A national postal operator is equipping its regional sorting halls by open tender. Sacks and large parcels don't fit its small-parcel sorters, so staff drag them to the chutes by hand. It needs a self-driving floor vehicle (AGV) that takes two such loads at once, carries them across the hall and unloads each by itself, to the left or the right. One oversized parcel may take the place of both.

The vehicle follows the printed code grid already on the floor, turns on the spot and recharges itself between jobs. People walk through its lanes. The operator's own fitters must be able to change worn parts with hand tools. Covers are in the operator's orange.

The maker builds materials-handling machines. It has its own machining, fabrication and assembly halls, and suppliers for castings, forgings, plastics, rubber, extrusions, coatings, electronics, drives and controls.

| Item | Target or limit |
|---|---|
| Volume | 500 a year |
| Payload | 100 kg, as two loads of 50 kg |
| Load size | 450 × 700 mm each, or one of 950 × 700 mm |
| Speed | 2.0 m/s empty, 1.5 m/s loaded |
| Unloading one load | 2 s at most |
| Chute lip | 440 mm above the floor |
| Width, height | 920 mm, 600 mm at most |
| Turning circle | 1600 mm at most |
| Empty mass | 170 kg at most |
| Floor unevenness under the vehicle | 8 mm |
| Stop from full speed, once a person is seen | within 2.7 m |
| Running time | 8 h; 1.5 h from a 10-minute charge |
| Environment | 0 to 40 °C, IP54 |
| Safety | ISO 3691-4, EN 619 |
| Price | €18,000 at most |

---

**1. Worst loads on the floor**

I size the drive for 270 kg: the 170 kg limit plus payload. For balance, and for the support loads that follow from it, I use the expected 130 kg empty mass, centred on the turning axis, because a light robot tips sooner. Three cases govern:
- one or both loads at the discharge edge
- 50 kg on the rear half alone, where the drive wheels grip least
- 50 kg on the front half alone while braking

**2. Moving a load off sideways without dropping it**

A tilting tray is simple. But a sack needs about 30°, and a tray 832 mm wide, hinged in its middle, then lowers its edge by 416 × sin 30° = 208 mm. From 490 mm that is 282 mm, well below the 440 mm lip. A belt unloads level, 50 mm above the lip.

One long belt can't send two loads to different chutes. I use two belts, each 500 mm wide and separately driven; for an oversized parcel they run together. End walls 1060 mm apart guide the loads. The deck is 1170 × 832 mm.

Only 12 mm remains between the two belt modules, so a motor beside the rollers has no room. Each belt gets a 70 mm motorised roller. The belts are short for their width and would steer poorly on crowned rollers, so a V-guide runs in roller grooves and between the halves of the bed.

**3. Six wheels that all touch**

On a rigid frame a drive wheel hangs in an 8 mm dip. Sprung drive wheels touch, but press equally hard at 130 and 230 kg, though the loaded robot needs 77% more force for the same acceleration.

Instead, each drive wheel shares a rocker with a front caster. The pivot lies 180 mm ahead of the axle and 150 mm behind the caster, so the wheel takes about 150/330 = 45% of the pivot's load. A third rocker carries both rear casters and swings sideways. The frame thus stands on three pivots, each swinging 3° either way.

A free rear rocker has a fault. With 50 kg at the discharge edge, 100 mm aft of the rear belt's middle, the load turns the frame with 185 N m (490 N × 378 mm) and the front supports resist with 183 N m (764 N × 240 mm). Two preloaded springs, one for each direction, cure it: 530 N (58.8 N/mm × 9 mm), acting 109 mm out, adds 58 N m. They still give on uneven floor: the empty robot's 450 N on one rear caster makes 86 N m.

**4. Force on each axis**

| Axis | Needed | Available |
|---|---|---|
| Drive wheel, Ø200 | (270 N + 53 N drag) × 0.1 m / 2 = 16 N m | motor and 15:1 gearhead: 17 N m rated, 50 peak; gearhead 80 |
| Its outer bearing | 636 N × 60/14 = 2.7 kN | 6005: about 6.5 kN static |
| Belt | (75 N + 147 N friction) × 36.5 mm = 8.1 N m | 9 N m rated, 20 peak |
| Front caster | 1.4 kN × 180/330 = 764 N | 981 N |
| Rear rocker | 371 − 350 = 21 N m to stay level as both loads leave on one side | 58 N m from a spring, then rubber buffers |

The 1.4 kN is one side pivot's load when both loads leave on its side. It twists the side rocker's 10 mm plate beside the caster to about 97 N/mm² (764 N × 95 mm on a 10 × 28 mm section); S235 yields in shear at about 136. With both loads 100 mm forward and the robot at 170 kg, the pivot carries 1.6 kN, the caster 875 N, and the plate reaches about 111 N/mm². The deck's 30 × 30 × 2 mm beams carry the outer belt feet 333 mm beyond the posts' centres. With 500 N there they reach about 113 N/mm² at the dowel holes. Fatigue, there and at the caster pads' welds, has still to be worked out.

**5. Stopping for people, and keeping fingers out**

A safety scanner looks ahead; three small ones cover the rear and sides. At 1.0 m/s², after 0.2 s of response, the empty robot stops in 0.4 + 2.0 = 2.4 m. With one load lying 100 mm aft on the rear belt, that ramp would need a tyre friction of (180 − 35) N / 347 N = 0.42, too much for a dusty floor. From 1.5 m/s or less, where loads are carried, the ramp is therefore 0.6 m/s²: that needs (108 − 35) N / 347 N = 0.21 and takes 0.3 + 1.9 = 2.2 m from 1.5 m/s. The scanner's field then reaches 2.4 m ahead, and 0.85 m at 0.8 m/s, where the stop takes 0.7 m. The motors make these stops. Spring brakes hold the robot at rest and take over if power fails. After a stop button or safety edge, the safety relay drops them at rest, or after 0.2 + 1.5 / 0.6 = 2.7 s, when the longest ramp has run out.

Safety edges wrap both ends, and each end wall has a sunk stop button. Nip bars close the wedges under the rollers, and a divider covers the gap between the belts.

**6. Power between jobs**

A 50.4 V, 25 Ah pack holds 1260 Wh, or 8.4 h at a mean 150 W. Charging at 27 A for ten minutes returns 227 Wh, or 1.5 h. The charge contacts stay dead until a recessed pilot contact meets the dock.

The electronics sit in a sealed box. Its converters pass 10 W through the floor to a finned sink with a fan, and the air leaves through the top lid.

**7. Covers that the price allows**

Large injection moulds would be spread over only 500 robots a year. The curved covers are vacuum formed from 3 mm ABS, the upright end panels are hot-bent sheet, and the lid is flat. Coloured sheet needs no paint. The same aim builds the frame mainly from laser-cut plate and sawn sections, without castings.

**8. Making**

- Frame, deck frame, rockers: S235, laser cut or sawn, with tabs and slots to place webs, lugs and caster pads, welded, powder coated. The gearhead seats are bored after welding.
- Pivot bosses, spring caps, idler hubs, pins and shafts: turned; the C45 pins are ground.
- Deck walls, skirts and electronics box: 5052 aluminium, laser cut and folded.
- Belt beds: 1.2 and 1.5 mm stainless steel 304, folded and spot welded, left bare.
- Lamp lenses: moulded polycarbonate. At 2000 a year, one small tool pays.
- Light channels, diffusers, nip bars and heat sink: cut from extrusions.
- Stop-button dishes: spun aluminium.
- Bought: gearmotors, wheels, casters, motorised rollers, belts, bearings, battery, drives, computer, scanners, safety relay and switchgear.

**9. Assembly, cables and service**

1. Weld and coat the frame; fit buffers and grommets.
2. Build the drive units and lower them in.
3. Draw down the springs, fit the rear rocker and pin all three rockers.
4. Fit camera, switchgear, front and rear scanners and charge block.
5. Set in the electronics box and battery; close the lid.
6. Place the deck frame on two dowels and fit four M10 bolts.
7. Fit belt modules, divider, end walls and skirts.
8. Hook on the side covers; plug in and slide home the end noses.

Power rises to the deck at the front right post, signals and safety at the rear left. The wheel motors' leads loop over to their drive. There are no hoses.

A wheel comes off sideways once its side cover is off. With the deck, top lid and battery clamp off, the battery lifts out by its handle. A belt slides off its module over the outer rail, once the end wall, that rail's feet, the tension screws and the idler bar with its carriers are off and the idler is backed off 25 mm. Hex keys and spanners undo everything for these three jobs; the wheel also needs a jack, and the deck a hoist or helpers.

**10. Check against the brief**

| Target | Verdict |
|---|---|
| 500 a year | Not shown: the processes suit two robots a working day, but the halls' hours for each must be worked out |
| Payload 2 × 50 kg | Met by calculation for two loads, open for an oversized parcel. Both loads leaving one side together keep only 37 N m in reserve (408 − 371), and none if both lie 100 mm aft, when the frame leans toward its buffers: the rear springs must then give over 371 − 304 = 67 N m, yet less than the 86 N m that lets them yield to the floor. They are to be strengthened, then tested. The controller therefore unloads two loads in turn, which keeps 183 + 58 − 185 = 56 N m; an oversized parcel can't, so the test must cover it |
| Load size | Met: belts 500 × 832 mm, 1060 mm between walls |
| Speed | Met: 191 rpm gives 2.0 m/s |
| Unloading 2 s | Met: 766 mm in 1.1 s |
| Chute lip 440 mm | Met: belt at 490 mm |
| Width, height | Met: 848 mm with both idlers fully out; 540 mm |
| Turning circle | Met: 1436 mm |
| Mass 170 kg | Estimated 130 kg; to be weighed |
| Unevenness 8 mm | Met: a side rocker allows 17 mm over its 330 mm |
| Stop in 2.7 m | 2.4 m calculated; to be tested on the hall's floor |
| Running time | 8.4 h and 1.5 h calculated for a new pack at 150 W; the mean draw is to be tested. A pack that has lost 5% misses 8 h, and the charge has no margin, so a larger pack and charging current must be worked out |
| 0 to 40 °C | To be tested. Lithium cells generally can't take 27 A per 25 Ah at 0 °C: the pack needs a heater, as a lower current would miss the 10-minute charge |
| IP54 | Missed for the whole robot: the box has it, and motors, drives, pack, scanners, sensors, camera, radio, sounder and light strips are bought to it, but the chassis is open underneath. Covers have still to be worked out for the switches' contacts, the lamp boards, and the studs of pack, contactors, precharge relay and resistor, fuses and isolator. Every electrical unit outside the box would then reach IP54, all but the bare charge contacts; would the operator accept that with an open chassis? |
| ISO 3691-4, EN 619 | To be tested, once the stop functions' performance levels are calculated |
| €18,000 | Still to be costed before release; formed covers and the laser-cut frame serve it |
| Code grid | A camera looks down through the base plate; reading the operator's codes is to be tested |
| Operator's orange | Covers, lid, deck walls and skirts are orange, the end panels grey; the operator must name its shade and say if grey will do |

Known weak spots:
- Braking from 2.0 m/s needs a tyre friction of (130 − 26) N / 375 N = 0.28 with the robot empty, which governs, so a dusty floor can lengthen the stop. If the hall's floor gives less, the drive wheels need a grippier tyre.
- In a power cut with one load on board, wheel brakes of 1.3 N m would give about (390 + 35) N / 180 kg = 2.4 m/s². A parcel lying well forward tips the robot at an estimated 2.5 m/s². The motors therefore have brakes of 0.87 N m, two thirds of that, which give about (261 + 35) N / 180 kg = 1.6 m/s². This margin must be tested. Each brake can absorb 140 J; the empty robot's stop from 2.0 m/s brings it at most 130 kg × (2.0 m/s)² / 4 = 130 J, a sum to repeat once the robot is weighed.
- The belts have no brakes; their drives hold them only while powered. In a power cut, even half the bed friction reckoned for the drive holds a 50 kg load up to 74 N / 50 kg = 1.5 m/s² sideways; a 3° lean asks 0.5 m/s². A power cut during a turn on the spot is to be tested.

The model that follows doesn't have the covers that IP54 still asks for, the stronger rear springs, or the pack's changes. They, the open sums and the operator's answers on the open chassis and the colours hold up its release.

design.py (build123d, millimetres) builds the pieces and their assembly, and ends with product, the parts list, where each made piece names the folder of its shop programs. Its other words: bodies: what moves as one, the first standing still; joins: how the copies of a body hold; joints: a tree, each at 0 in the pose drawn; stops: copies that meet at the end of a range; couples: gears, screws, belts and cables; followers: pushed along until they touch; rolls: how it runs on the floor; springs: their two ends; cables: drawn only; order: each copy with the way it comes from, and how far; show: about six seconds of the product at work; along: threaded on before the wire is fixed; carries: the load of its use; yearly: how many are made in a year; spec: the ratings, loads, sizes and flows of such a product; drives: what moves each axis; tools: tool points with their payload. Part 1 of 5:

FILE: design.py
"""Twin-belt parcel sorting AGV, 100 kg. x runs along the deck with the front at +x, y across; the origin is on the floor between the drive wheels."""
import functools
import math

from build123d import *


# Chassis skin: a drum with two flats under a shallow cone
LENGTH, WIDTH, HEIGHT = 1170, 832, 540
BODY_R, BODY_Y, BODY_TOP = 465, 345, 275
SHOULDER_Z, SHOULDER_R, CROWN_R, CROWN_BLEND, CORNER_R = 214, 36, 337, 50, 28
SKIN, SEAM, SEAM_X, PANEL_TOP, LID_Y = 3, 1, 277, 178, 165
PANEL_CORNER_R = 20  # a panel's upper corners, beside the side covers
COVER_EAR = 12  # the end cover follows that corner so far down, and ends blunt
TRIM_GAP = 0.2  # between an end cover and the panel under it
COVER_DRAFT = 2.6  # end covers lean in above the panels
BAND_FLAT = 4  # straight between two rolled radii
SEAM_LAP, GLUE = 9, 0.1  # of the strip behind that seam
BUMPER_H, BUMPER_T, BUMPER_Z = 26, 3, 37
BUMPER_SIDE_X, BUMPER_ANGLES = (215, 260), (14, 36)  # screws
EDGE_H, EDGE_T, EDGE_Z, EDGE_ARC, EDGE_LEAD_ANGLE = 10, 8, 27, 86, 8
LAMP_ANGLE, LAMP_ARC, LAMP_L, LAMP_H, LAMP_Z = 29.5, 21, 166, 12, 172
LENS_WALL, LAMP_BOARD_X, LAMP_SCREW_Y, LAMP_SCREW_Z = 2, -19, 60, -11
LAMP_BOARD_L, LAMP_BOARD_W, LAMP_PLUG, PCB_T = 132, 22, (0, -8), 1.6
SLOT_ARC, SLOT_Z, SLOT_H = 32, 154, 24
REAR_SLOT_ARC, CHARGE_ARC = 33, 12
VENT, VENT_PITCH, VENT_COUNT = (6, 100), (20, 150), 12  # two rows of slots in the top lid

# Frame
BASE_Z, BASE_T, WEB_T, RIM_T, RIM_X, RIM_ANGLE, WHEEL_WELL = 20, 5, 3, 2.5, 203, 10, 160  # the rim starts beyond the side pivots, whose pins draw out sideways
FLOOR = BASE_Z + BASE_T
CROSS_X, SIDE_Y, WEB_TOP, WEB_END_TOP = 225, 180, BODY_TOP - SKIN, 250
POST, POST_WALL, POST_X, POST_Y, CAP_T, CAP_REACH, DECK_BOLT = 40, 3, 240, 225, 10, 50, 35
LID_SCREW, COVER_REST, COVER_PEG, PEG_HOLE = (245, 140), (295, 90), (150, 202), 10
UPPER_WAY, MIDDLE_WAY, LOWER_WAY = (118, 222), (115, 150), (158, 50)  # cable holes in the cross webs: y, z
STATION_Y, STATION_Z, STATION_PITCH, JUNCTION_Z, JUNCTION_PITCH = 52, 222, 64, 165, 164
LEDGE, LEDGE_T, LEDGE_L, LEDGE_X, LEDGE_Z, LEDGE_HOLE_Y, LEDGE_PITCH, CLAMP_X = 30, 4, 150, 130, 176, 161, 67, -110
LEDGE_HOLES = [s * x for s in (1, -1) for x in (LEDGE_PITCH, LEDGE_X + CLAMP_X)]
NOTCH, NOTCH_R = (POST_X - POST / 2 - 3, POST_Y + POST / 2 + 3), 6
GUSSET_L, GUSSET_H = 65, 75
TAB_DEEP, TAB_PLAY, LUG_TAB, WEB_TAB, WEB_TAB_AT, WEB_SLOT, PAD_TAB = 4, 0.2, 24, 30, 100, 3.5, 20  # tabs and slots that place the pieces for welding
DOWEL_D, DOWEL_L, DOWEL_PLAY = 8, 16, 0.2

# Running gear
WHEEL_D, WHEEL_W, TRACK, TREAD_T, AXLE_Z = 200, 50, 600, 8, 100
HUB_RIM, HUB_WEB, HUB_BOSS_D, HUB_RECESS_D, HUB_RECESS = 5, 6, 48, 34, 13
SHAFT_D, KEY, KEY_L, KEY_TOP = 20, 6, 28, 12.8  # DIN 6885 key and keyway
WASHER_D, WASHER_T = 32, 4
ROCKER_T, ROCKER_Y, SIDE_ROCKER_BOTTOM, REAR_ROCKER_BOTTOM, ROCKER_SWING = 10, 258, 49.5, 48.7, 3
SPIGOT_D, GEAR_FLANGE, GEAR_PCD, GEAR_L = 80, 90, 100, 88  # 90-frame planetary gearhead
MOTOR_FLANGE, MOTOR_PCD, MOTOR_SPIGOT, MOTOR_SHAFT, MOTOR_D = 60, 70, 50, 14, 58  # 60-frame servo face
MOTOR_L, BRAKE_L, ENCODER_L, MOTOR_PLUG = 82, 26, 17, 46
# The side pivots are the chassis' front tipping line: 50 kg on the front belt alone, 100 forward of its middle, tips it at 2.5 m/s2; it stops at 0.6, and in a power cut at 1.6
PIVOT_X, PIVOT_Z, PIN_D, BOSS_D, BOSS_L, BUSH_OD, BUSH_PRESS, BUSH_FLANGE = 180, 56, 20, 35, 64, 23, 0.04, 1.5
COLLAR_D, COLLAR = 40, (ROCKER_T / 2, BOSS_L / 2 - ROCKER_T)  # the rear rocker lies on its first face, a side rocker on the second
LUG_T, LUG_GAP, LUG_R, LUG_W = 10, 68, 18, 44
PIN_PLAY, PIN_GROOVE_D, PIN_TIP = 0.04, 14, 6  # f7
PIN_KEEPER, PIN_KEEPER_PLAY, PIN_KEEPER_SCREWS = (40, 18, 3), 0.25, [(-12, -18), (12, -18)]
SIDE_STOP_ARM, REAR_STOP_ARM, STOP_D, STOP_H = 75, 60, 20, 20
# Two captive springs of 530 N hold the rear rocker level up to 58 N m: the chassis stands on both rear casters while a load leaves, and still gives to an uneven floor
SPRING_ARM, SPRING_D, SPRING_WIRE, SPRING_COILS, SPRING_L, SPRING_FREE_L, SPRING_TRAVEL = 98, 32, 5, 5.5, 56, 65, 6
SPRING_SPIGOT_D, SPRING_SEAT_T, SPRING_SEAT_H, SPRING_PILOT_D = 21, 4, 14, 12
SPRING_CAP_T, SPRING_CAP_RIM, SPRING_CAP_LAND, SPRING_CAP_BORE, SPRING_CAP_RECESS = 6, 3, 22, 8.2, 14
SHOULDER_D, SHOULDER_L, SHOULDER_THREAD, SHOULDER_NECK = 8, 40, 11, 2.6  # ISO 7379
SPRING_TOP = FLOOR + SPRING_SEAT_T + SPRING_L + SPRING_CAP_T
SPRING_CAP_L = SPRING_TOP - FLOOR - SPRING_SEAT_H - SPRING_TRAVEL
CASTER_X, CASTER_Y, CASTER_H, CASTER_D, CASTER_TRAIL, CASTER_WELL = 330, 190, 100, 75, 22, 140
CASTER_PLATE, CASTER_PITCH, CASTER_PLATE_T, CASTER_WHEEL_Y, PAD_T = (100, 80), (80, 60), 4, 14, 8

# Electrics in the chassis
BATTERY_X, BATTERY, TRAY_T, TRAY_LIP = -151, (136, 280, 146.5), 2, 15
HANDLE_L, HANDLE_H, HANDLE_BAR = 140, 48, 14
CAMERA_HOLE, CAMERA_POSTS, CAMERA_POST_L, CAMERA_SCREWS, WINDOW_D, WINDOW_T, CAMERA_PLATE_T = 80, (104, 60), 120, (40, 40), 60, 3, 4
CAMERA_H, RING_H = 36, 12
DRIVE_X, DRIVE_PITCH = 160, (90, 124)
CONTACTOR_X, CONTACTOR_Y = (110, 190), -108
PRECHARGE_X, PRECHARGE_Y, PRECHARGE_PITCH = (120, 170), 108, 46  # resistor, relay
FUSE_BLOCK, FUSE_BLOCK_Z, FUSE_BLOCK_PITCH = (80, 60, 32), 82, 92
RESISTOR, RESISTOR_HOLES, RESISTOR_FOOT = (27, 14, 49), [(9.9, 9.15), (-9.9, -9.15)], 2  # 25 W aluminium case
BRACKET_T, BRACKET_FOOT, BRACKET_SCREW_X = 4, 40, -26
SWITCH_X, SWITCH_Y, SWITCH_Z, SWITCH_HOLE, SWITCH_WINDOW = 438, 95, 95, 22.3, 50
ISOLATOR_X, ISOLATOR_Y, ISOLATOR_Z, ISOLATOR_WINDOW = 412, 100, 100, 70  # its knob ends flush with the panel
ISOLATOR_FLANGE, ISOLATOR_FLANGE_T, ISOLATOR_PITCH, ISOLATOR_D, ISOLATOR_L, ISOLATOR_STUD_R = 68, 14, 54, 52, 42, 18
LIDAR_X, LIDAR_Z, LIDAR_PITCH, WIDE_SCREW_Y, NARROW_SCREW_Y = 372, 112, (64, 30), 30, 15
LIDAR, LIDAR_HEAD, LIDAR_PLUGS = (80, 50, 80), 45, 22
SCANNER_W, SCANNER_BACK, SCANNER_NOSE, SCANNER_H, SCANNER_DROP, SCANNER_PLUG = 72, 30, 22, 36, 15, (-15, 0)  # its beams fan out 6 above its bottom
SCANNER_EARS, SCANNER_POST_L, REAR_SCANNER_X, SIDE_SCANNER_Y = [(-18, 46), (-18, -46)], 20, 415, 280
CHARGE_X, CHARGE_Z, CHARGE_BLOCK, CHARGE_SCREWS = 430, 92, (100, 80, 25), (84, 56)
SHELF_Z, SHELF_L = CHARGE_Z + CHARGE_BLOCK[1] / 2 + 2 * BRACKET_T, 44
CONTACT, CONTACT_PITCH, CONTACT_SEAT, CONTACT_SCREW_Y, CONTACT_R, CONTACT_PLAY = (70, 24, 8), 48, 2, 20, 5.5, 0.2
PILOT_W, PILOT_SEAT = 12, 5  # the pilot contact lies 3 deeper than the others: it makes last and breaks first
SLEEVE_D, SLEEVE_WALL, SLEEVE_PROUD = 8, 1, 0.5
MOUNT_H, BOX_X, BOX_L, BOX_W, BOX_T, BOX_POST_L, BOX_LID_H, CORNER_GAP = 15, 68, 284, 344, 1.5, 65, 12, 0.25
GASKET_T, GASKET_SQUEEZE, GASKET_OUTLINE, GASKET_WINDOW = 6, 2, (BOX_L + 2, BOX_W + 2, 3), (BOX_L - 12, BOX_W - 12, 3)
BOX_Z = LEDGE_Z + MOUNT_H
BOX_FLOOR = BOX_Z + BOX_T
BOX_TOP = BOX_FLOOR + BOX_POST_L
BOARD_X, BOARD_Y, BOARD, BOARD_PITCH, BOARD_LIFTS = 40, 112, (120, 84), (110, 74), {"Power": 14, "Motion": 8}
# The box holds 32 W. The converters' 10 W pass through a gap pad and the floor to a heat sink, 9 K over the air in the chassis.
# The fan's air then washes the box and leaves by the top lid: the black walls run 7 K over that air, and the inside 16 K.
CONVERTER_Y, CONVERTER_H, GAP_PAD = 10, 11, (86, 52, 2)  # under the power board; they squeeze the pad by 0.5
SINK_L, SINK_BASE, FIN_T, FIN_H, FIN_PITCH, FIN_COUNT, SINK_SCREWS = 112, 5, 2.5, 16, 8, 11, (100, 40)
FAN, FAN_T, FAN_PITCH, FAN_HUB, FAN_STRUT, FAN_LEAD = 80, 25, 71.5, 35, 2, (13, 13)
COMPUTER_X, COMPUTER, COMPUTER_PITCH, COMPUTER_PORT_X, COMPUTER_PORT_Z = 138, (130, 90, 42), (118, 104), 122, 31
RELAY_X, RELAY_CASE, RELAY_PITCH, RELAY_PORT_Z = 2, (110, 100, 45), (100, 112), 35.5
RELAY_PORTS = {"supply": (-12, -1), "coils": (13, -1), "drive safety": (39, -1), "inputs": (12, 1), "deck safety": (28, 1)}  # x, side
SOCKET_Z, SOCKET_HOLE, SOCKET_FLANGE, SOCKET_TAIL, PLUG_L, SOCKET_WINDOW_TOP = 228, 16.2, 4, 15, 38, 246  # M12 panel sockets
SOCKET_WAYS = {"deck": (-42, 1), "rear": (-14, 1), "deck safety": (28, 1), "front": (100, 1), "drive bus": (128, 1), "camera": (156, 1), "lidar": (184, 1),
               "logic": (100, -1), "coils": (128, -1), "drive safety": (156, -1), "radio": (184, -1)}  # x, side
POWER_PLUGS = {"logic": (53, -14), "relay": (-53, 14), "motion": (-53, -14), "computer": (53, 20)}  # on the board
MOTION_PLUGS = {"drive bus": (52, -22), "front": (52, 10), "deck": (-52, -15), "rear": (-52, 17.5), "relay": (-27, -35), "power": (3, -35), "computer": (24, -35)}
LOOM_X, LOOM_Y = 268, 180  # the deck looms rise beside the front right and the rear left post

# Deck
DECK_Z, SKIRT_TOP, SKIRT_FOOT_Y, SHEET_T = 295, 409, 376, 2
SKIRT_SCREW_X, SKIRT_SCREW_Z, SKIRT_LEDGE, SKIRT_TUCK, WALL_TUCK = 545, 379, 20, 30, 24
WALL_KNEE_Z, WALL_TOP_Y, WALL_STEP_Y, WALL_MID_Z, WALL_DEEP, WALL_HEM_Z = 482, 350, 290, 522, 55, 493  # hem and corner caps are one flush guide, 1060 from the other wall's
WALL_SCREW_Y, WALL_SCREW_Z = (-190, -115, -40, 40, 115, 190), 380
LIGHT_X, LIGHT_L, LIGHT_W, LIGHT_FLOOR, LIGHT_SIDE, LIGHT_SCREW_Y, LIGHT_LEAD_Y = 568, 576, 24, 5, 7, (-220, 0, 220), 270
EYE_X, EYE_Z, EYE_PITCH, EYE_L, EYE_H, EYE_W = 550, 508, 16, 30, 20, 21
BELT_X, BELT_W, BELT_T, BELT_TOP, ROLLER_D, ROLLER_L = 294, 500, 3, 490, 70, 526
ROLLER_Y = WIDTH / 2 - BELT_T - ROLLER_D / 2
ROLLER_Z = BELT_TOP - BELT_T - ROLLER_D / 2
BED_TOP = BELT_TOP - BELT_T
NIP_BAR, NIP_BAR_L, NIP_X, NIP_Y, NIP_SCREW_X, NIP_SCREW_Y = (20, 12, 2), 576, 290, 407, (-230, 0, 230), 398  # 3 to 4.5 from the belt (EN 619)
IDLER_BAR_HEEL, IDLER_BAR_SCREW, CARRIER_T, CARRIER_R, CARRIER_PLAY, CARRIER_THREAD = (31, -42), 7, 6, 13, 0.3, 8  # from the idler's axis
BUTTON_Y, BUTTON_Z, DISH_D, DISH_DEEP, DISH_FLANGE, DISH_T, DISH_PCD, DISH_HOLE = -312, 358, 76, 32, 112, 1.5, 100, 85  # stop buttons, and a reset button opposite each
DISH_DRAFT, DISH_R = 5, 4.5
DIVIDER_W, DIVIDER_T, DIVIDER_L, TONGUE_W, TONGUE_DROP = 82, 2.5, 734, 56, 28  # it reaches to 3 from the belts and the roller ends, and to 2 from the bare rollers
# Inside the deck
TUBE, TUBE_WALL, TIE_X, ANGLE, ANGLE_T, ANGLE_L, SPINE_W, SPINE_L, DECK_EAR_T, TAB_T = 30, 2, 200, 40, 6, 500, 50, 720, 8, 3
PAN_T, HANGER_L, HANGER_X, HANGER_Y, PAN_SIDE_SCREW, PAN_END_SCREW = 1.5, 100, 550, 150, (420, 358), (566, 250)
PAN_TOP = DECK_Z + SHEET_T + PAN_T
POST_TOP = PAN_TOP + HANGER_L - TUBE
FRAME_TOP = POST_TOP + TUBE + ANGLE_T
FRAME_X = LENGTH / 2 - SHEET_T
CLIP_X, CLIP_D, CLIP_W, CLIP_T, CLIP_ARM = (260, 440), 12, 10, 1.2, 14
BELT_DRIVE_AT, BELT_DRIVE_PITCH, DECK_JUNCTION_Y = (100, -40), 130, (100, 190)
# The idler takes up from 4.3 in to 8 out. Backed off, it leaves a girth of 1687 over rails and rollers, and the guide of a belt that is 0.5% short has 1693.
RAIL_GAP, RAIL_T, RAIL_H, RAIL_NOSE, BACK_OFF = 532, 4, 66, 32, 25
AXLE_D, AXLE_FLATS, AXLE_L, AXLE_BODY_D = 15, 12, 572, 25  # under the belt's pull it leans 8 minutes of arc in each bearing
AXLE_STEP_D, AXLE_STEP_L, JOURNAL_PLAY, END_FLOAT = 19, 3, 0.02, 0.3  # the inner rings stand still, and slide on
ELBOW_Z, ELBOW_D, ELBOW_L = 292, 14, 20
FLAT_L = (AXLE_L - RAIL_GAP) / 2 + 0.2
GUIDE_W, GUIDE_H, GROOVE_W, GROOVE_H = 6, 4, 8, 4.5  # K6 V-guide
IDLER_BORE, IDLER_SEAT_D, IDLER_HUB_L, IDLER_PRESS, HUB_GAP_D, HUB_RELIEF_D = 56, 58, 16, 0.06, 16, 27
BEARING_OD, BEARING_W, SEAT_PRESS = 32, 9, 0.01  # 6002-2RS with C4 clearance, 18 to 33 um, of which seat and hub take 14
BLOCK_T, FOOT_W, FOOT_Y, FOOT_PITCH, FOOT_SCREW_Z, FOOT_GRIP, FOOT_THREAD, COUNTERBORE_D, COUNTERBORE = 18, 50, 170, 34, 460, 34, 9, 11, 7
BLOCK_Y, BLOCK_PITCH, BLOCK_L, BLOCK_REACH, BLOCK_H, KEEPER_T, TENSION_X, TENSION_SCREW_L, SET_SCREW_L = 310, 26, 45, 35, 45, 8, 280, 45, 16
BED_T, BED_L, BED_GAP, BED_SIDE, BED_LIP, RIB_Y, RIB_H, RIB_T, RIB_TAB = 1.2, 650, 10, 59, 10, (-280, -100, 100, 280), 58, 1.5, 14
RIB_HOLE, RIB_HOLE_X = 28, (45, 105, 165, 225)

CLEAR = {3: 3.4, 4: 4.5, 5: 5.5, 6: 6.6, 8: 9, 10: 11}  # ISO 273
PITCH = {3: 0.5, 4: 0.7, 5: 0.8, 6: 1, 8: 1.25, 10: 1.5, 12: 1, 16: 1.5, 22: 1.5}
CLINCH = {4: (5.4, 7.9, 2), 5: (6.4, 8.7, 2), 6: (8.7, 11, 4)}  # shank, body, height
UP, DOWN, FORE, AFT, LEFT, RIGHT = (0, 0, 1), (0, 0, -1), (1, 0, 0), (-1, 0, 0), (0, 1, 0), (0, -1, 0)
ON, UNDER = (Align.CENTER, Align.CENTER, Align.MIN), (Align.CENTER, Align.CENTER, Align.MAX)
SIDES = (1, -1)
TURNS = [Rot(0, 0, 0), Rot(0, 0, 180)]


def at(point, axis=UP, x=None):
    """A place whose z is the axis; on a wall its y points up."""
    across = Vector(UP).cross(Vector(axis))
    return Location(Plane(origin=point, x_dir=x or (across if across.length > 1e-6 else FORE), z_dir=axis))


def grid(x_pitch, y_pitch):
    return [(i * x_pitch / 2, j * y_pitch / 2) for i in SIDES for j in SIDES]


def quad(x, y):
    return grid(2 * x, 2 * y)


def each(outer, inner):
    return [a * b for a in outer for b in inner]


def on_drum(angle, z, inset=0):
    return Rot(0, 0, angle) * at((BODY_R - inset, 0, z), FORE)


def on_skirt(z, inset=0):
    """y and z of a point on the skirt's leaning face, and the face's normal."""
    lean = math.atan2(WIDTH / 2 - SKIRT_FOOT_Y, SKIRT_TOP - DECK_Z)
    normal = Vector(0, math.cos(lean), -math.sin(lean))
    return Vector(0, SKIRT_FOOT_Y + (z - DECK_Z) * math.tan(lean), z) - normal * inset, normal


SKIRT_LEAN = math.degrees(math.atan2(WIDTH / 2 - SKIRT_FOOT_Y, SKIRT_TOP - DECK_Z))

# Places that pieces and their fasteners share
PIVOT_Y = ROCKER_Y + ROCKER_T - BOSS_L / 2
PIVOTS = [at((PIVOT_X, PIVOT_Y, PIVOT_Z), LEFT), at((PIVOT_X, -PIVOT_Y, PIVOT_Z), RIGHT), at((-CASTER_X, 0, PIVOT_Z), AFT)]
LUGS = each(PIVOTS, [Pos(0, 0, s * (LUG_GAP + LUG_T) / 2) for s in SIDES])
STOPS = [at((PIVOT_X + i * SIDE_STOP_ARM, s * (ROCKER_Y + 1), FLOOR)) for s in SIDES for i in SIDES] + [at((-CASTER_X, s * REAR_STOP_ARM, FLOOR)) for s in SIDES]
SPRING_SEATS = [Pos(-CASTER_X, s * SPRING_ARM, FLOOR) for s in SIDES]
CASTERS = [Pos(x, y, CASTER_H) for x, y in quad(CASTER_X, CASTER_Y)]
GEARS = [at((0, s * ROCKER_Y, AXLE_Z), (0, s, 0), FORE) for s in SIDES]
WHEEL_MID = TRACK / 2 - ROCKER_Y
GEAR_BOLTS, MOTOR_BOLTS = grid(*[GEAR_PCD / math.sqrt(2)] * 2), grid(*[MOTOR_PCD / math.sqrt(2)] * 2)
HUB_SCREW = at((11.5, 4.5, -78), LEFT)
POSTS = [Pos(x, y, 0) * TURNS[y < 0] for x, y in quad(POST_X, POST_Y)]
RIMS = each(TURNS, [Pos(0, 0, BUMPER_Z) * Rot(flip, 0, 0) for flip in (0, 180)])
RIM_HOLES = [at((x, BODY_Y, 0), LEFT) for x in BUMPER_SIDE_X] + [on_drum(a, 0) for a in BUMPER_ANGLES]
SIDE_HOLES = [at((s * x, BODY_Y, BUMPER_Z), LEFT) for s in SIDES for x in BUMPER_SIDE_X]
END_HOLES = [on_drum(s * a, BUMPER_Z) for s in SIDES for a in BUMPER_ANGLES]
EDGE_LEAD = on_drum(EDGE_LEAD_ANGLE, EDGE_Z + 1)
WEB_HOLES = [(s * JUNCTION_PITCH / 2, JUNCTION_Z) for s in SIDES] + [(s * STATION_Y + i * STATION_PITCH / 2, STATION_Z) for s in SIDES for i in SIDES] + [(0, FUSE_BLOCK_Z + s * FUSE_BLOCK_PITCH / 2) for s in SIDES]
RESISTOR_AT, PRECHARGE_AT = Pos(PRECHARGE_X[0], PRECHARGE_Y, FLOOR), at((PRECHARGE_X[1], PRECHARGE_Y, FLOOR), UP, LEFT)
FUSE_BLOCK_AT = at((CROSS_X + WEB_T, 0, FUSE_BLOCK_Z), FORE, UP)
LAMPS = [Rot(0, 0, turn + s * LAMP_ANGLE) * Pos(BODY_R, 0, LAMP_Z) for turn in (0, 180) for s in SIDES]
CONTACTORS = [at((x, CONTACTOR_Y, FLOOR), UP, LEFT) for x in CONTACTOR_X] + [at((-CROSS_X - WEB_T, STATION_Y, STATION_Z), AFT)]
FUSE_AT, RADIO_AT, SOUNDER_AT = at((-CROSS_X - WEB_T, -STATION_Y, STATION_Z), AFT), *(at((CROSS_X + WEB_T, -s * STATION_Y, STATION_Z), FORE) for s in SIDES)
JUNCTIONS = [at((s * (CROSS_X + WEB_T), 0, JUNCTION_Z), (s, 0, 0), LEFT) for s in SIDES] + [at((0, y, PAN_TOP), UP, AFT) for y in DECK_JUNCTION_Y]
SWITCH_BRACKET = Pos(SWITCH_X, SWITCH_Y, FLOOR)
DISHES = each(TURNS, [at((LENGTH / 2 + DISH_T - DISH_DEEP, BUTTON_Y, BUTTON_Z), FORE)])
DISH_SCREWS = [(DISH_PCD / 2 * math.sin(math.radians(a)), DISH_PCD / 2 * math.cos(math.radians(a))) for a in (0, 120, 240)]
SWITCHES = each(DISHES, [Rot(0, 0, -90)]) + [SWITCH_BRACKET * at((0, 0, SWITCH_Z - FLOOR), FORE)] + each(TURNS, [at((LENGTH / 2, -BUTTON_Y, BUTTON_Z), FORE, UP)])  # two stop buttons, brake release, two resets
LIDAR_BRACKET, CHARGE_BRACKET, ISOLATOR_BRACKET = Pos(LIDAR_X, 0, FLOOR), TURNS[1] * Pos(CHARGE_X, 0, FLOOR), TURNS[1] * Pos(ISOLATOR_X, ISOLATOR_Y, FLOOR)
BRACKET_SCREWS = each([SWITCH_BRACKET, ISOLATOR_BRACKET], [Pos(BRACKET_SCREW_X, s * NARROW_SCREW_Y, BRACKET_T) for s in SIDES]) + each([LIDAR_BRACKET, CHARGE_BRACKET], [Pos(BRACKET_SCREW_X, s * WIDE_SCREW_Y, BRACKET_T) for s in SIDES])
CHARGE_AT = at((-CHARGE_X, 0, CHARGE_Z), AFT)
TERMINALS, CONTACT_HOLES = ([(i * CONTACT_SCREW_Y, s * CONTACT_PITCH / 2) for s in SIDES] for i in (-1, 1))
PILOT_HOLES = [(s * CONTACT_SCREW_Y, 0) for s in SIDES]
SCANNERS = [at((-REAR_SCANNER_X, 0, SHELF_Z + SCANNER_POST_L), UP, AFT)] + each(TURNS, [at((0, SIDE_SCANNER_Y, PAN_TOP), UP, LEFT)])  # rear, left, right
MOUNTS = [(x, s * LEDGE_HOLE_Y) for x in (LEDGE_X + LEDGE_PITCH, -LEDGE_X + LEDGE_PITCH) for s in SIDES]
BOARDS = [Pos(BOARD_X, s * BOARD_Y, BOX_Z + lift) for s, lift in zip((-1, 1), BOARD_LIFTS.values())]
STANDOFFS = {name: each([board], [Pos(x, y, -lift) for x, y in grid(*BOARD_PITCH)]) for board, (name, lift) in zip(BOARDS, BOARD_LIFTS.items())}
SINK_AT = at((BOARD_X, CONVERTER_Y - BOARD_Y, BOX_Z), DOWN)
FAN_AT, SINK_HOLES = SINK_AT * Pos(0, 0, SINK_BASE + FIN_H), each([SINK_AT], [at((x, y, -BOX_T), DOWN) for x, y in grid(*SINK_SCREWS)])
BOX_NUTS = [(COMPUTER_X + x, y) for x, y in grid(*COMPUTER_PITCH)] + [(RELAY_X + x, y) for x, y in grid(*RELAY_PITCH)]
SOCKETS = [at((x, s * BOX_W / 2, SOCKET_Z), (0, s, 0)) for x, s in SOCKET_WAYS.values()]
LOOMS = [(s * LOOM_X, -s * LOOM_Y) for s in SIDES]  # power, signals
BELT_DRIVES = [Pos(s * BELT_DRIVE_AT[0], BELT_DRIVE_AT[1], PAN_TOP) for s in SIDES]
CLIPS = each(TURNS, [at((x, 0, PAN_TOP), UP, LEFT) for x in CLIP_X])
CLIP_HOLES = [(s * x, s * CLIP_ARM) for s in SIDES for x in CLIP_X]
PAN_UNIT_NUTS = [(s * BELT_DRIVE_AT[0] + i * BELT_DRIVE_PITCH / 2, BELT_DRIVE_AT[1]) for s in SIDES for i in SIDES] + [(i * JUNCTION_PITCH / 2, y) for y in DECK_JUNCTION_Y for i in SIDES]
PAN_UNIT_NUTS += [(y, s * (SIDE_SCANNER_Y + x)) for s in SIDES for x, y in SCANNER_EARS]
PAN_RIM_NUTS = quad(*PAN_END_SCREW) + quad(*PAN_SIDE_SCREW)
HANGERS = [(s * HANGER_X, 0) for s in SIDES] + [(0, s * HANGER_Y) for s in SIDES]
MODULES = [t * Pos(BELT_X, 0, ROLLER_Z) for t in TURNS]  # front, rear; the driven roller lies at the module's +y
RAIL_HOLES = [(s * BLOCK_Y, i * BLOCK_PITCH / 2) for s in SIDES for i in SIDES] + [(s * FOOT_Y + i * FOOT_PITCH / 2, FOOT_SCREW_Z - ROLLER_Z) for s in SIDES for i in SIDES]
FOOT_X, CARRIER_X = RAIL_GAP / 2 + RAIL_T + BLOCK_T / 2, RAIL_GAP / 2 + RAIL_T + CARRIER_PLAY + CARRIER_T / 2
DIVIDER_HOLES = [(s * (BELT_X - FOOT_X), j * (FOOT_Y + s * FOOT_PITCH / 2)) for s in SIDES for j in SIDES]
WALL_SKIRT_NUTS = [at((SKIRT_SCREW_X, s * p.Y, p.Z), (0, -s * n.Y, -n.Z)) for p, n in [on_skirt(SKIRT_SCREW_Z, 2 * SHEET_T)] for s in SIDES]


def flange(start, end, out, fold, t, leg, angle=90):
    """A bend of radius t and a straight leg, on the sheet's edge from start to end (taken on the face that it folds toward)."""
    start, way = Vector(start), Vector(math.cos(math.radians(angle)), math.sin(math.radians(angle))) * leg
    with BuildPart() as bent:
        with BuildSketch(Plane(start, x_dir=out, z_dir=Vector(out).cross(Vector(fold)))):
            with BuildLine():
                inner, outer = CenterArc((0, t), t, -90, angle), CenterArc((0, t), 2 * t, -90, angle)
                Polyline(inner @ 1, inner @ 1 + way, outer @ 1 + way, outer @ 1)
                Line(inner @ 0, outer @ 0)
            make_face()
        extrude(amount=(Vector(end) - start).length, dir=(Vector(end) - start).normalized())
    return bent.part


def plan(inset, start_x):
    """The chassis' outline from one side round the front to the other, inset from the skin."""
    reach = math.hypot(BODY_R - CORNER_R, BAND_FLAT)
    bearing = math.asin((BODY_Y - CORNER_R) / reach)
    turn = bearing - math.atan2(BAND_FLAT, BODY_R - CORNER_R)
    centre, radial = Vector(reach * math.cos(bearing), BODY_Y - CORNER_R), Vector(math.cos(turn), math.sin(turn))
    with BuildLine() as line:
        corner = CenterArc(centre, CORNER_R - inset, math.degrees(turn), 90 - math.degrees(turn))
        Line(corner @ 1, (start_x, BODY_Y - inset))
        Line(corner @ 0, radial * (BODY_R - inset))
        mirror(about=Plane.XZ)
        CenterArc((0, 0), BODY_R - inset, -math.degrees(turn), 2 * math.degrees(turn))
    return line.line


def band(inset, t, start_x):
    """A strip of thickness t inside that outline."""
    with BuildSketch() as strip:
        with BuildLine():
            add([plan(inset, start_x), plan(inset + t, start_x)])
            for s in SIDES:
                Line((start_x, s * (BODY_Y - inset)), (start_x, s * (BODY_Y - inset - t)))
        make_face()
    return strip.sketch


def ring_sector(radius, t, z, h, arc):
    """Part of a ring about the turning axis, centred on +x."""
    with BuildPart() as ring:
        with BuildSketch(Plane.XZ.rotated((0, 0, -arc / 2))):
            with Locations((radius, z)):
                Rectangle(t, h)
        revolve(axis=Axis.Z, revolution_arc=arc)
    return ring.part


@functools.cache
def skin(inset, foot, draft=0):
    """The chassis' body from height foot up, inset from its outside."""
    slope, lean = math.atan2(BODY_TOP - SHOULDER_Z, BODY_R - CROWN_R), math.tan(math.radians(draft))
    crown = Vector(CROWN_R - inset * math.tan(slope / 2), BODY_TOP - inset)
    wall = BODY_R - inset + (PANEL_TOP + SEAM_LAP) * lean
    run = (wall - crown.X - crown.Y * lean) / (1 - math.tan(slope) * lean)
    with BuildPart() as body:
        with BuildSketch(Plane.YZ) as half:
            Polygon((0, foot), (wall - foot * lean, foot), crown + Vector(run, -run * math.tan(slope)), crown, (0, crown.Y), align=None)
            fillet(half.vertices().sort_by_distance(crown)[0], CROWN_BLEND - inset)
            fillet(half.vertices().sort_by_distance((BODY_R, SHOULDER_Z))[0], SHOULDER_R - inset)
        revolve(axis=Axis.Z)
        with BuildSketch(Plane.YZ):
            side = BODY_Y - inset + (PANEL_TOP + SEAM_LAP) * lean
            Polygon((-side, 0), (side, 0), (side - HEIGHT * lean, HEIGHT), (HEIGHT * lean - side, HEIGHT), align=None)
        extrude(amount=LENGTH, both=True, mode=Mode.INTERSECT)
        flats = body.faces().filter_by(GeomType.PLANE).filter_by(lambda f: abs(f.normal_at().Y) > 0.9)
        fillet([e for f in flats for e in f.edges() if e.center().Z > foot + 1], CORNER_R - inset)
    return body.part


# Covers

def make_side_cover():
    with BuildPart() as cover:
        add(skin(0, 0))
        add(skin(SKIN, -1), mode=Mode.SUBTRACT)
        with Locations((0, LID_Y + SEAM, BASE_Z)):
            Box(2 * SEAM_X, BODY_Y, BODY_TOP, align=(Align.CENTER, Align.MIN, Align.MIN), mode=Mode.INTERSECT)
        with BuildSketch(Plane.XY.offset(SHOULDER_Z)):  # notches round the posts
            with Locations(*[(s * SEAM_X, LID_Y) for s in SIDES]):
                RectangleRounded(2 * (SEAM_X - NOTCH[0]), 2 * (NOTCH[1] - LID_Y), NOTCH_R)
        extrude(amount=BODY_TOP, mode=Mode.SUBTRACT)
        with Locations(*[(s * COVER_PEG[0], COVER_PEG[1], BODY_TOP) for s in SIDES]):  # it hooks over two screw heads
            Hole(PEG_HOLE / 2, 2 * SKIN)
        with Locations(*SIDE_HOLES):
            Hole(CLEAR[5] / 2, 2 * SKIN)
    return cover.part


def make_end_cover():
    with BuildPart() as cover:
        add(skin(0, PANEL_TOP - 20, COVER_DRAFT))
        add(skin(SKIN, PANEL_TOP - 21, COVER_DRAFT), mode=Mode.SUBTRACT)
        with Locations((SEAM_X + SEAM, 0, PANEL_TOP - COVER_EAR)):
            Box(BODY_R, WIDTH, BODY_TOP, align=(Align.MIN, Align.CENTER, Align.MIN), mode=Mode.INTERSECT)
        with BuildSketch(Plane.XZ):  # the panel's outline
            with Locations((SEAM_X + SEAM - TRIM_GAP, PANEL_TOP + TRIM_GAP)):
                RectangleRounded(BODY_R, PANEL_TOP, PANEL_CORNER_R + TRIM_GAP, align=(Align.MIN, Align.MAX))
        extrude(amount=WIDTH / 2, both=True, mode=Mode.SUBTRACT)
    return cover.part


def make_seam_strip():  # bonds an end cover to its panel, so that both pull off as one nose
    with BuildPart() as strip:
        extrude(Pos(0, 0, PANEL_TOP) * band(SKIN + GLUE, SKIN, SEAM_X + 5), amount=SEAM_LAP, both=True)
        with Locations(*[Rot(0, 0, s * LAMP_ANGLE) for s in SIDES]):
            add(ring_sector(BODY_R, 8 * SKIN, PANEL_TOP - SEAM_LAP, 2 * SEAM_LAP + 3, LAMP_ARC + 4), mode=Mode.SUBTRACT)
    return strip.part


def lead_notch():
    """The safety edge's lead is laid in from below, with its plug on."""
    with BuildPart() as notch:
        with BuildSketch(Plane(EDGE_LEAD)):
            with Locations((0, -EDGE_H)):
                SlotCenterToCenter(2 * EDGE_H, CLEAR[5], rotation=90)
        extrude(amount=2 * SKIN, both=True)
    return notch.part


def end_panel(slot_arc, knob_y, knob_z, knob_window):
    with BuildPart() as panel:
        extrude(Pos(0, 0, BASE_Z) * band(0, SKIN, SEAM_X + SEAM), amount=PANEL_TOP - BASE_Z, dir=UP)
        fillet(panel.edges().group_by(Axis.Z)[-1].group_by(Axis.X)[0], PANEL_CORNER_R)
        with Locations(*[Rot(0, 0, s * LAMP_ANGLE) for s in SIDES]):
            add(ring_sector(BODY_R, 4 * SKIN, PANEL_TOP, 2 * LAMP_H, LAMP_ARC), mode=Mode.SUBTRACT)
        add(ring_sector(BODY_R, 4 * SKIN, SLOT_Z, SLOT_H, slot_arc), mode=Mode.SUBTRACT)  # a scanner looks through this slot
        with Locations(on_drum(math.degrees(math.asin(knob_y / BODY_R)), knob_z)):  # finger room round the switch
            Hole(knob_window / 2, 4 * SKIN)
        with Locations(*END_HOLES):
            Hole(CLEAR[5] / 2, 2 * SKIN)
        add(lead_notch(), mode=Mode.SUBTRACT)
    return panel.part


def make_front_panel():
    return end_panel(SLOT_ARC, SWITCH_Y, SWITCH_Z, SWITCH_WINDOW)


def make_rear_panel():
    with BuildPart() as panel:
        add(end_panel(REAR_SLOT_ARC, ISOLATOR_Y, ISOLATOR_Z, ISOLATOR_WINDOW))
        add(ring_sector(BODY_R, 4 * SKIN, CHARGE_Z, CHARGE_BLOCK[1] - 2, CHARGE_ARC), mode=Mode.SUBTRACT)  # for the charge contacts
    return panel.part


def make_top_lid():
    with BuildPart() as lid:
        with BuildSketch():
            RectangleRounded(2 * SEAM_X, 2 * LID_Y, 3)
            with Locations(*quad(*LID_SCREW)):
                Circle(CLEAR[5] / 2, mode=Mode.SUBTRACT)
            with Locations((BOX_X, 0)):  # the deck shelters them
                with GridLocations(*VENT_PITCH, VENT_COUNT, 2):
                    SlotOverall(VENT[1], VENT[0], rotation=90, mode=Mode.SUBTRACT)
        extrude(amount=SKIN)
    return lid.part


def make_bumper_rail():
    with BuildPart() as rail:
        extrude(Pos(0, 0, BASE_Z) * band(-BUMPER_T, BUMPER_T, SEAM_X + SEAM), amount=BUMPER_H, dir=UP)
        with Locations(*each(END_HOLES, [Pos(0, 0, BUMPER_T + 0.5)])):
            CounterSinkHole(CLEAR[4] / 2, 5, 2 * BUMPER_T, 90)
        add(lead_notch(), mode=Mode.SUBTRACT)
    return rail.part


def make_side_rail():
    with BuildPart() as rail:
        with Locations((0, BODY_Y, BASE_Z)):
            Box(2 * SEAM_X, BUMPER_T, BUMPER_H, align=(Align.CENTER, Align.MIN, Align.MIN))
        with Locations(*each(SIDE_HOLES, [Pos(0, 0, BUMPER_T)])):
            CounterSinkHole(CLEAR[4] / 2, 4.5, 2 * BUMPER_T, 90)
    return rail.part


def make_safety_edge():
    with BuildPart() as edge:
        with BuildSketch(Plane.XZ.rotated((0, 0, -EDGE_ARC / 2))) as section:
            with Locations((BODY_R + BUMPER_T + GLUE + EDGE_T / 2, EDGE_Z)):
                Rectangle(EDGE_T, EDGE_H)
            fillet(section.vertices().group_by(Axis.X)[-1], 4)
        revolve(axis=Axis.Z, revolution_arc=EDGE_ARC)
    return edge.part


def lamp_drum(inset):
    return Pos(-BODY_R, 0, 0) * Cylinder(BODY_R - inset, 200, rotation=(0, 0, 180), mode=Mode.PRIVATE)


def lamp_bar(wall):
    """The lens' bar, or with its wall the room behind it."""
    with BuildPart() as bar:
        with BuildSketch(Plane.YZ.offset(-14)):
            RectangleRounded(LAMP_L - 2 * wall, LAMP_H - 2 * wall, 3.5 - wall)
        extrude(amount=16, taper=1.5)
        add(lamp_drum(wall - 0.5), mode=Mode.INTERSECT)
    return bar.part


def make_lamp_lens():
    with BuildPart() as lens:
        with Locations((0, 0, LAMP_H / 2 + 1)):  # flange, glued behind the panel
            Box(60, LAMP_L + 24, LAMP_H + 14, align=UNDER)
        add(lamp_drum(SKIN + GLUE), mode=Mode.INTERSECT)
        add(lamp_bar(0))
        add(lamp_drum(SKIN + LENS_WALL), mode=Mode.SUBTRACT)
        add(lamp_bar(LENS_WALL), mode=Mode.SUBTRACT)
        with Locations(*[at((LAMP_BOARD_X, s * LAMP_SCREW_Y, LAMP_SCREW_Z), FORE) for s in SIDES]):  # bosses
            Cone(2.9, 3.1, 11, align=ON)
            Cone(1.25, 1.1, 9.5, align=ON, mode=Mode.SUBTRACT)
    return lens.part


def make_lamp_board():
    with BuildPart() as board:
        with BuildSketch():
            with Locations((0, LAMP_H / 2 - LAMP_BOARD_W / 2)):
                Rectangle(LAMP_BOARD_L, LAMP_BOARD_W)
            with Locations(*[(s * LAMP_SCREW_Y, LAMP_SCREW_Z) for s in SIDES]):
                Circle(1.6, mode=Mode.SUBTRACT)
        extrude(amount=PCB_T)
    return board.part


# Frame: one weldment

def make_base_plate():
    with BuildPart() as plate:
        with BuildSketch():
            with BuildLine():
                add(plan(SKIN, 0))
                mirror(about=Plane.YZ)
            make_face()
            with Locations(*quad(CASTER_X, CASTER_Y)):
                Circle(CASTER_WELL / 2, mode=Mode.SUBTRACT)
            with Locations(*[(0, s * BODY_Y) for s in SIDES]):  # open to the side, where the wheels come off
                RectangleRounded(WHEEL_WELL, 2 * BODY_Y - TRACK + WHEEL_W + 8, 6, mode=Mode.SUBTRACT)
            Circle(CAMERA_HOLE / 2, mode=Mode.SUBTRACT)
            with Locations(*[(BATTERY_X, s * BATTERY[1] / 4) for s in SIDES]):  # windows that the battery tray closes
                RectangleRounded(BATTERY[0] - 26, BATTERY[1] / 2 - 24, 12, mode=Mode.SUBTRACT)
            with Locations(*[(-150, s * 260) for s in SIDES]):  # lightening windows behind the wheels
                RectangleRounded(100, 120, 15, mode=Mode.SUBTRACT)
            with Locations(*quad(POST_X, POST_Y)):  # the posts drain here
                Circle(6, mode=Mode.SUBTRACT)
            with Locations(*[Location((p.position.X, p.position.Y), 90 * (p.position.X < 0)) for p in LUGS]):
                Rectangle(LUG_TAB + TAB_PLAY, LUG_T + TAB_PLAY, mode=Mode.SUBTRACT)
            with Locations(*quad(WEB_TAB_AT, SIDE_Y + WEB_T / 2), *[Location(p, 90) for p in quad(CROSS_X + WEB_T / 2, WEB_TAB_AT)]):
                Rectangle(WEB_TAB + TAB_PLAY, WEB_SLOT, mode=Mode.SUBTRACT)
            with Locations(*[(p.position.X, p.position.Y) for p in SPRING_SEATS]):
                Circle((SPRING_PILOT_D + TAB_PLAY) / 2, mode=Mode.SUBTRACT)
            with Locations(*[(p.position.X, p.position.Y) for p in STOPS]):
                Circle(6 / 2, mode=Mode.SUBTRACT)
            with Locations(*[(p.position.X, p.position.Y) for p in BRACKET_SCREWS]):
                Circle(5 / 2, mode=Mode.SUBTRACT)
            with Locations(*grid(*CAMERA_POSTS), *[(DRIVE_X + x, y) for x, y in grid(*DRIVE_PITCH)], *[(x, CONTACTOR_Y + s * STATION_PITCH / 2) for x in CONTACTOR_X for s in SIDES],
                           *[(PRECHARGE_X[1], PRECHARGE_Y + s * PRECHARGE_PITCH / 2) for s in SIDES]):
                Circle(4 / 2, mode=Mode.SUBTRACT)
            with Locations(*[(PRECHARGE_X[0] + x, PRECHARGE_Y + y) for x, y in RESISTOR_HOLES]):
                Circle(3 / 2, mode=Mode.SUBTRACT)
        extrude(amount=BASE_T)
    return plate.part


def make_rim():
    """A quarter of the base plate's edge, alike above and below its screws, so that it fits either way up."""
    with BuildPart() as rim:
        extrude(band(SKIN, RIM_T, RIM_X), amount=BUMPER_Z - FLOOR, both=True)
        split(bisect_by=Plane.XZ.rotated((0, 0, RIM_ANGLE)), keep=Keep.BOTTOM)
        with Locations(*RIM_HOLES):
            Hole(CLINCH[4][0] / 2, 3 * SKIN)
    return rim.part


def web_tabs():
    with BuildSketch() as tabs:
        with Locations(*[(s * WEB_TAB_AT, FLOOR) for s in SIDES]):
            Rectangle(WEB_TAB, 2 * TAB_DEEP)
    return tabs.sketch


def make_side_web():
    top, lip_x = WEB_TOP - 2 * WEB_T, COVER_PEG[0] + 20
    with BuildPart() as web:
        with BuildSketch(Plane.XZ):
            Polygon((-CROSS_X, FLOOR), (CROSS_X, FLOOR), (CROSS_X, WEB_END_TOP), (lip_x, top), (-lip_x, top), (-CROSS_X, WEB_END_TOP), align=None)
            add(web_tabs())
            with Locations((0, SOCKET_WINDOW_TOP)):  # the gearmotor comes in here
                RectangleRounded(112, 200, 14, align=(Align.CENTER, Align.MAX), mode=Mode.SUBTRACT)
            with Locations(*[(s * 140, z) for s in SIDES for z in (135, SOCKET_WINDOW_TOP)]):  # for cables, and for the electronics box's plugs
                RectangleRounded(116, 46, 14, align=(Align.CENTER, Align.MAX), mode=Mode.SUBTRACT)
        extrude(amount=WEB_T, dir=LEFT)
        add(flange((-lip_x, WEB_T, top), (lip_x, WEB_T, top), UP, LEFT, WEB_T, 28))
        with Locations(*[(s * COVER_PEG[0], COVER_PEG[1] - SIDE_Y, WEB_TOP) for s in SIDES]):
            Hole(CLINCH[5][0] / 2, 2 * WEB_T)
    return web.part


def make_cross_web():
    top, half, lip_y = WEB_TOP - 2 * WEB_T, POST_Y - POST / 2, LID_SCREW[1] + 15
    with BuildPart() as web:
        with BuildSketch(Plane.YZ):
            Polygon((-half, FLOOR), (half, FLOOR), (half, WEB_END_TOP), (lip_y, top), (-lip_y, top), (-half, WEB_END_TOP), align=None)
            add(web_tabs())
            with Locations(*WEB_HOLES):
                Circle(CLINCH[4][0] / 2, mode=Mode.SUBTRACT)
            for s in SIDES:
                with Locations((s * 86, 84)):
                    RectangleRounded(84, 72, 14, mode=Mode.SUBTRACT)
                with Locations(*[(s * y, z) for y, z in (UPPER_WAY, MIDDLE_WAY, LOWER_WAY)]):
                    Circle(15, mode=Mode.SUBTRACT)
        extrude(amount=WEB_T)
        add(flange((WEB_T, -lip_y, top), (WEB_T, lip_y, top), UP, FORE, WEB_T, 26))
        with Locations(*[(2 * WEB_T, s * COVER_REST[1], WEB_TOP) for s in SIDES]):  # the end cover rests on these tongues
            Box(COVER_REST[0] - CROSS_X - 2 * WEB_T, 40, WEB_T, align=(Align.MIN, Align.CENTER, Align.MAX))
        with Locations(*[(LID_SCREW[0] - CROSS_X, s * LID_SCREW[1], WEB_TOP) for s in SIDES]):
            Hole(CLINCH[5][0] / 2, 2 * WEB_T)
    return web.part


def square_tube(size, wall):
    with BuildSketch() as section:
        RectangleRounded(size, size, 2 * wall)
        RectangleRounded(size - 2 * wall, size - 2 * wall, wall, mode=Mode.SUBTRACT)
    return section.sketch


def angle_section(size, wall):
    with BuildSketch() as section:
        Polygon((0, 0), (size, 0), (size, wall), (wall, wall), (wall, size), (0, size), align=None)
    return section.sketch


def make_post():
    with BuildPart() as post:
        extrude(square_tube(POST, POST_WALL), amount=POST_TOP - CAP_T - FLOOR)
    return post.part


def make_post_cap():
    """It reaches out sideways, so that a spanner gets at the deck's bolt with only the skirt off."""
    size = POST - POST_WALL
    with BuildPart() as cap:
        with BuildSketch():
            with Locations((0, -size / 2)):
                RectangleRounded(size, size / 2 + CAP_REACH, 1.5 * POST_WALL, align=(Align.CENTER, Align.MIN))
            with Locations((0, DECK_BOLT)):
                Circle(10 / 2, mode=Mode.SUBTRACT)
            Circle(DOWEL_D / 2, mode=Mode.SUBTRACT)
        extrude(amount=CAP_T)
    return cap.part

def make_pivot_lug():
    with BuildPart() as lug:
        with BuildSketch():
            with BuildLine():
                crown = CenterArc((0, 0), LUG_R, 7, 166)
                Polyline(crown @ 0, (LUG_W / 2, FLOOR - PIVOT_Z), (-LUG_W / 2, FLOOR - PIVOT_Z), crown @ 1)
            make_face()
            with Locations((0, FLOOR - PIVOT_Z)):
                Rectangle(LUG_TAB, 2 * TAB_DEEP)
            with Locations(*PIN_KEEPER_SCREWS):
                Circle(5 / 2, mode=Mode.SUBTRACT)
        extrude(amount=LUG_T / 2, both=True)
        with Locations((0, 0, LUG_T / 2)):
            CounterSinkHole(PIN_D / 2, PIN_D / 2 + 0.5, counter_sink_angle=90)
    return lug.part


def make_spring_seat():
    with BuildPart() as seat:
        Cylinder(SPRING_D / 2, SPRING_SEAT_T, align=ON)
        Cylinder(SPRING_SPIGOT_D / 2, SPRING_SEAT_H, align=ON)
        chamfer(seat.edges().group_by(Axis.Z)[-1], 1)
        Cylinder(SPRING_PILOT_D / 2, TAB_DEEP, align=UNDER)
        Hole(6 / 2)
    return seat.part


def make_gusset():
    with BuildPart() as gusset:
        with BuildSketch():
            Polygon((0, 0), (GUSSET_L, 0), (GUSSET_L, 18), (12, GUSSET_H), (0, GUSSET_H), align=None)
        extrude(amount=WEB_T / 2, both=True)
    return gusset.part


def make_ledge():
    with BuildPart() as ledge:
        extrude(Plane.YZ * angle_section(LEDGE, LEDGE_T), amount=LEDGE_L / 2, both=True)
        with Locations(*[(x, SIDE_Y - LEDGE_HOLE_Y, 0) for x in LEDGE_HOLES]):
            Hole(4 / 2, 2 * LEDGE_T)
    return ledge.part


def tray(length, width, t, height):
    """A pan with four sides folded up, by its outside sizes; they meet at the corners."""
    x, y = length / 2 - 2 * t, width / 2 - 2 * t
    with BuildPart() as pan:
        Box(2 * x, 2 * y, t, align=ON)
        for s in SIDES:
            add(flange((s * x, 0.5 - y, t), (s * x, y - 0.5, t), (s, 0, 0), UP, t, height - 2 * t))
            add(flange((0.5 - x, s * y, t), (x - 0.5, s * y, t), (0, s, 0), UP, t, height - 2 * t))
            with Locations((s * (length - t) / 2, 0, 2 * t)):
                Box(t, width - 2 * (t + CORNER_GAP), height - 2 * t, align=ON)
            with Locations((0, s * (width - t) / 2, 2 * t)):
                Box(length - 2 * (t + CORNER_GAP), t, height - 2 * t, align=ON)
    return pan.part


def make_battery_tray():
    return tray(BATTERY[0] + 2 * TRAY_T + 1, BATTERY[1] + 2 * TRAY_T + 1, TRAY_T, TRAY_LIP)


def make_battery_clamp():
    half = LEDGE_HOLE_Y + 11
    with BuildPart() as clamp:
        Box(32, 2 * half, TRAY_T, align=ON)
        for s in SIDES:
            add(flange((s * 16, -half, TRAY_T), (s * 16, half, TRAY_T), (s, 0, 0), UP, TRAY_T, 11))
        with Locations(*[(0, s * LEDGE_HOLE_Y) for s in SIDES]):
            Hole(CLEAR[5] / 2)  # wide of the M4 screws, for the weldment's tolerance
    return clamp.part


# Rockers

def make_side_rocker():
    """About its pivot: x forward, y up. The gearhead's spigot sits in the H7 bore."""
    axle, low, seat = Vector(-PIVOT_X, AXLE_Z - PIVOT_Z), SIDE_ROCKER_BOTTOM - PIVOT_Z, CASTER_H + PAD_T - PIVOT_Z
    tail, top, pad = axle.X - (axle.Y - low), 2 * axle.Y - low, CASTER_X - PIVOT_X - CASTER_PLATE[0] / 2
    with BuildPart() as rocker:
        with BuildSketch() as outline:
            Polygon((tail, low), (-50, low), (-18, -25), (18, -25), (50, low), (SIDE_STOP_ARM + 22, low), (pad - 2, seat), (pad + 70, seat), (pad + 70, seat + 16), (pad - 35, top - 8), (axle.X + 50, top), (tail, top), align=None)
            fillet(outline.vertices().filter_by(lambda v: v.X < pad - 2.5), 12)
            with Locations((pad + CASTER_PLATE[0] / 2 - PAD_TAB, seat)):
                Rectangle(PAD_TAB, 2 * TAB_DEEP)
            with Locations(axle):
                Circle(SPIGOT_D / 2, mode=Mode.SUBTRACT)
                with Locations(*GEAR_BOLTS):
                    Circle(6 / 2, mode=Mode.SUBTRACT)
            Circle(BOSS_D / 2 + 0.15, mode=Mode.SUBTRACT)
            with Locations((-20, 50)):
                SlotOverall(180, 42, mode=Mode.SUBTRACT)
        extrude(amount=ROCKER_T / 2, both=True)
    return rocker.part


def make_rear_rocker():
    low, seat, knee, tip = REAR_ROCKER_BOTTOM - PIVOT_Z, CASTER_H + PAD_T - PIVOT_Z, SPRING_ARM + 22, CASTER_Y + 45
    heel, land = REAR_STOP_ARM + 14, SPRING_TOP - PIVOT_Z
    half = [(18, -25), (REAR_STOP_ARM - 18, low), (heel, low), (heel + 3, land), (knee, land), (knee + 12, seat), (tip, seat), (tip, seat + 14), (knee - 20, seat + 28)]
    with BuildPart() as rocker:
        with BuildSketch() as outline:
            Polygon(*half, *[(-x, y) for x, y in reversed(half)], align=None)
            fillet(outline.vertices(), 3)
            with Locations(*[(s * CASTER_Y, seat) for s in SIDES]):
                Rectangle(PAD_TAB, 2 * TAB_DEEP)
            Circle(BOSS_D / 2 + 0.15, mode=Mode.SUBTRACT)
            with Locations((0, 44)):
                SlotOverall(110, 34, mode=Mode.SUBTRACT)
        extrude(amount=ROCKER_T / 2, both=True)
    return rocker.part


def make_rocker_spring():
    with BuildPart() as spring:
        Cylinder(SPRING_D / 2, SPRING_L, align=ON)
        Hole(SPRING_D / 2 - SPRING_WIRE)
    return spring.part


def make_spring_cap():
    """Its land lies at z = 0. It slides, greased, on a shoulder screw, whose sunk head stops it where the rocker is level."""
    with BuildPart() as cap:
        with BuildSketch(Plane.XZ):
            Polygon((0, 0), (SPRING_CAP_LAND / 2, 0), (SPRING_D / 2, SPRING_CAP_RIM - SPRING_CAP_T), (SPRING_D / 2, -SPRING_CAP_T), (SPRING_SPIGOT_D / 2, -SPRING_CAP_T),
                    (SPRING_SPIGOT_D / 2, -SPRING_CAP_L), (0, -SPRING_CAP_L), align=None)
        revolve(axis=Axis.Z)
        chamfer(cap.edges().filter_by(GeomType.CIRCLE).group_by(Axis.Z)[0], 1)
        CounterBoreHole(SPRING_CAP_BORE / 2, SPRING_CAP_RECESS / 2, SPRING_TOP - FLOOR - SPRING_SEAT_H - SHOULDER_L)
    return cap.part
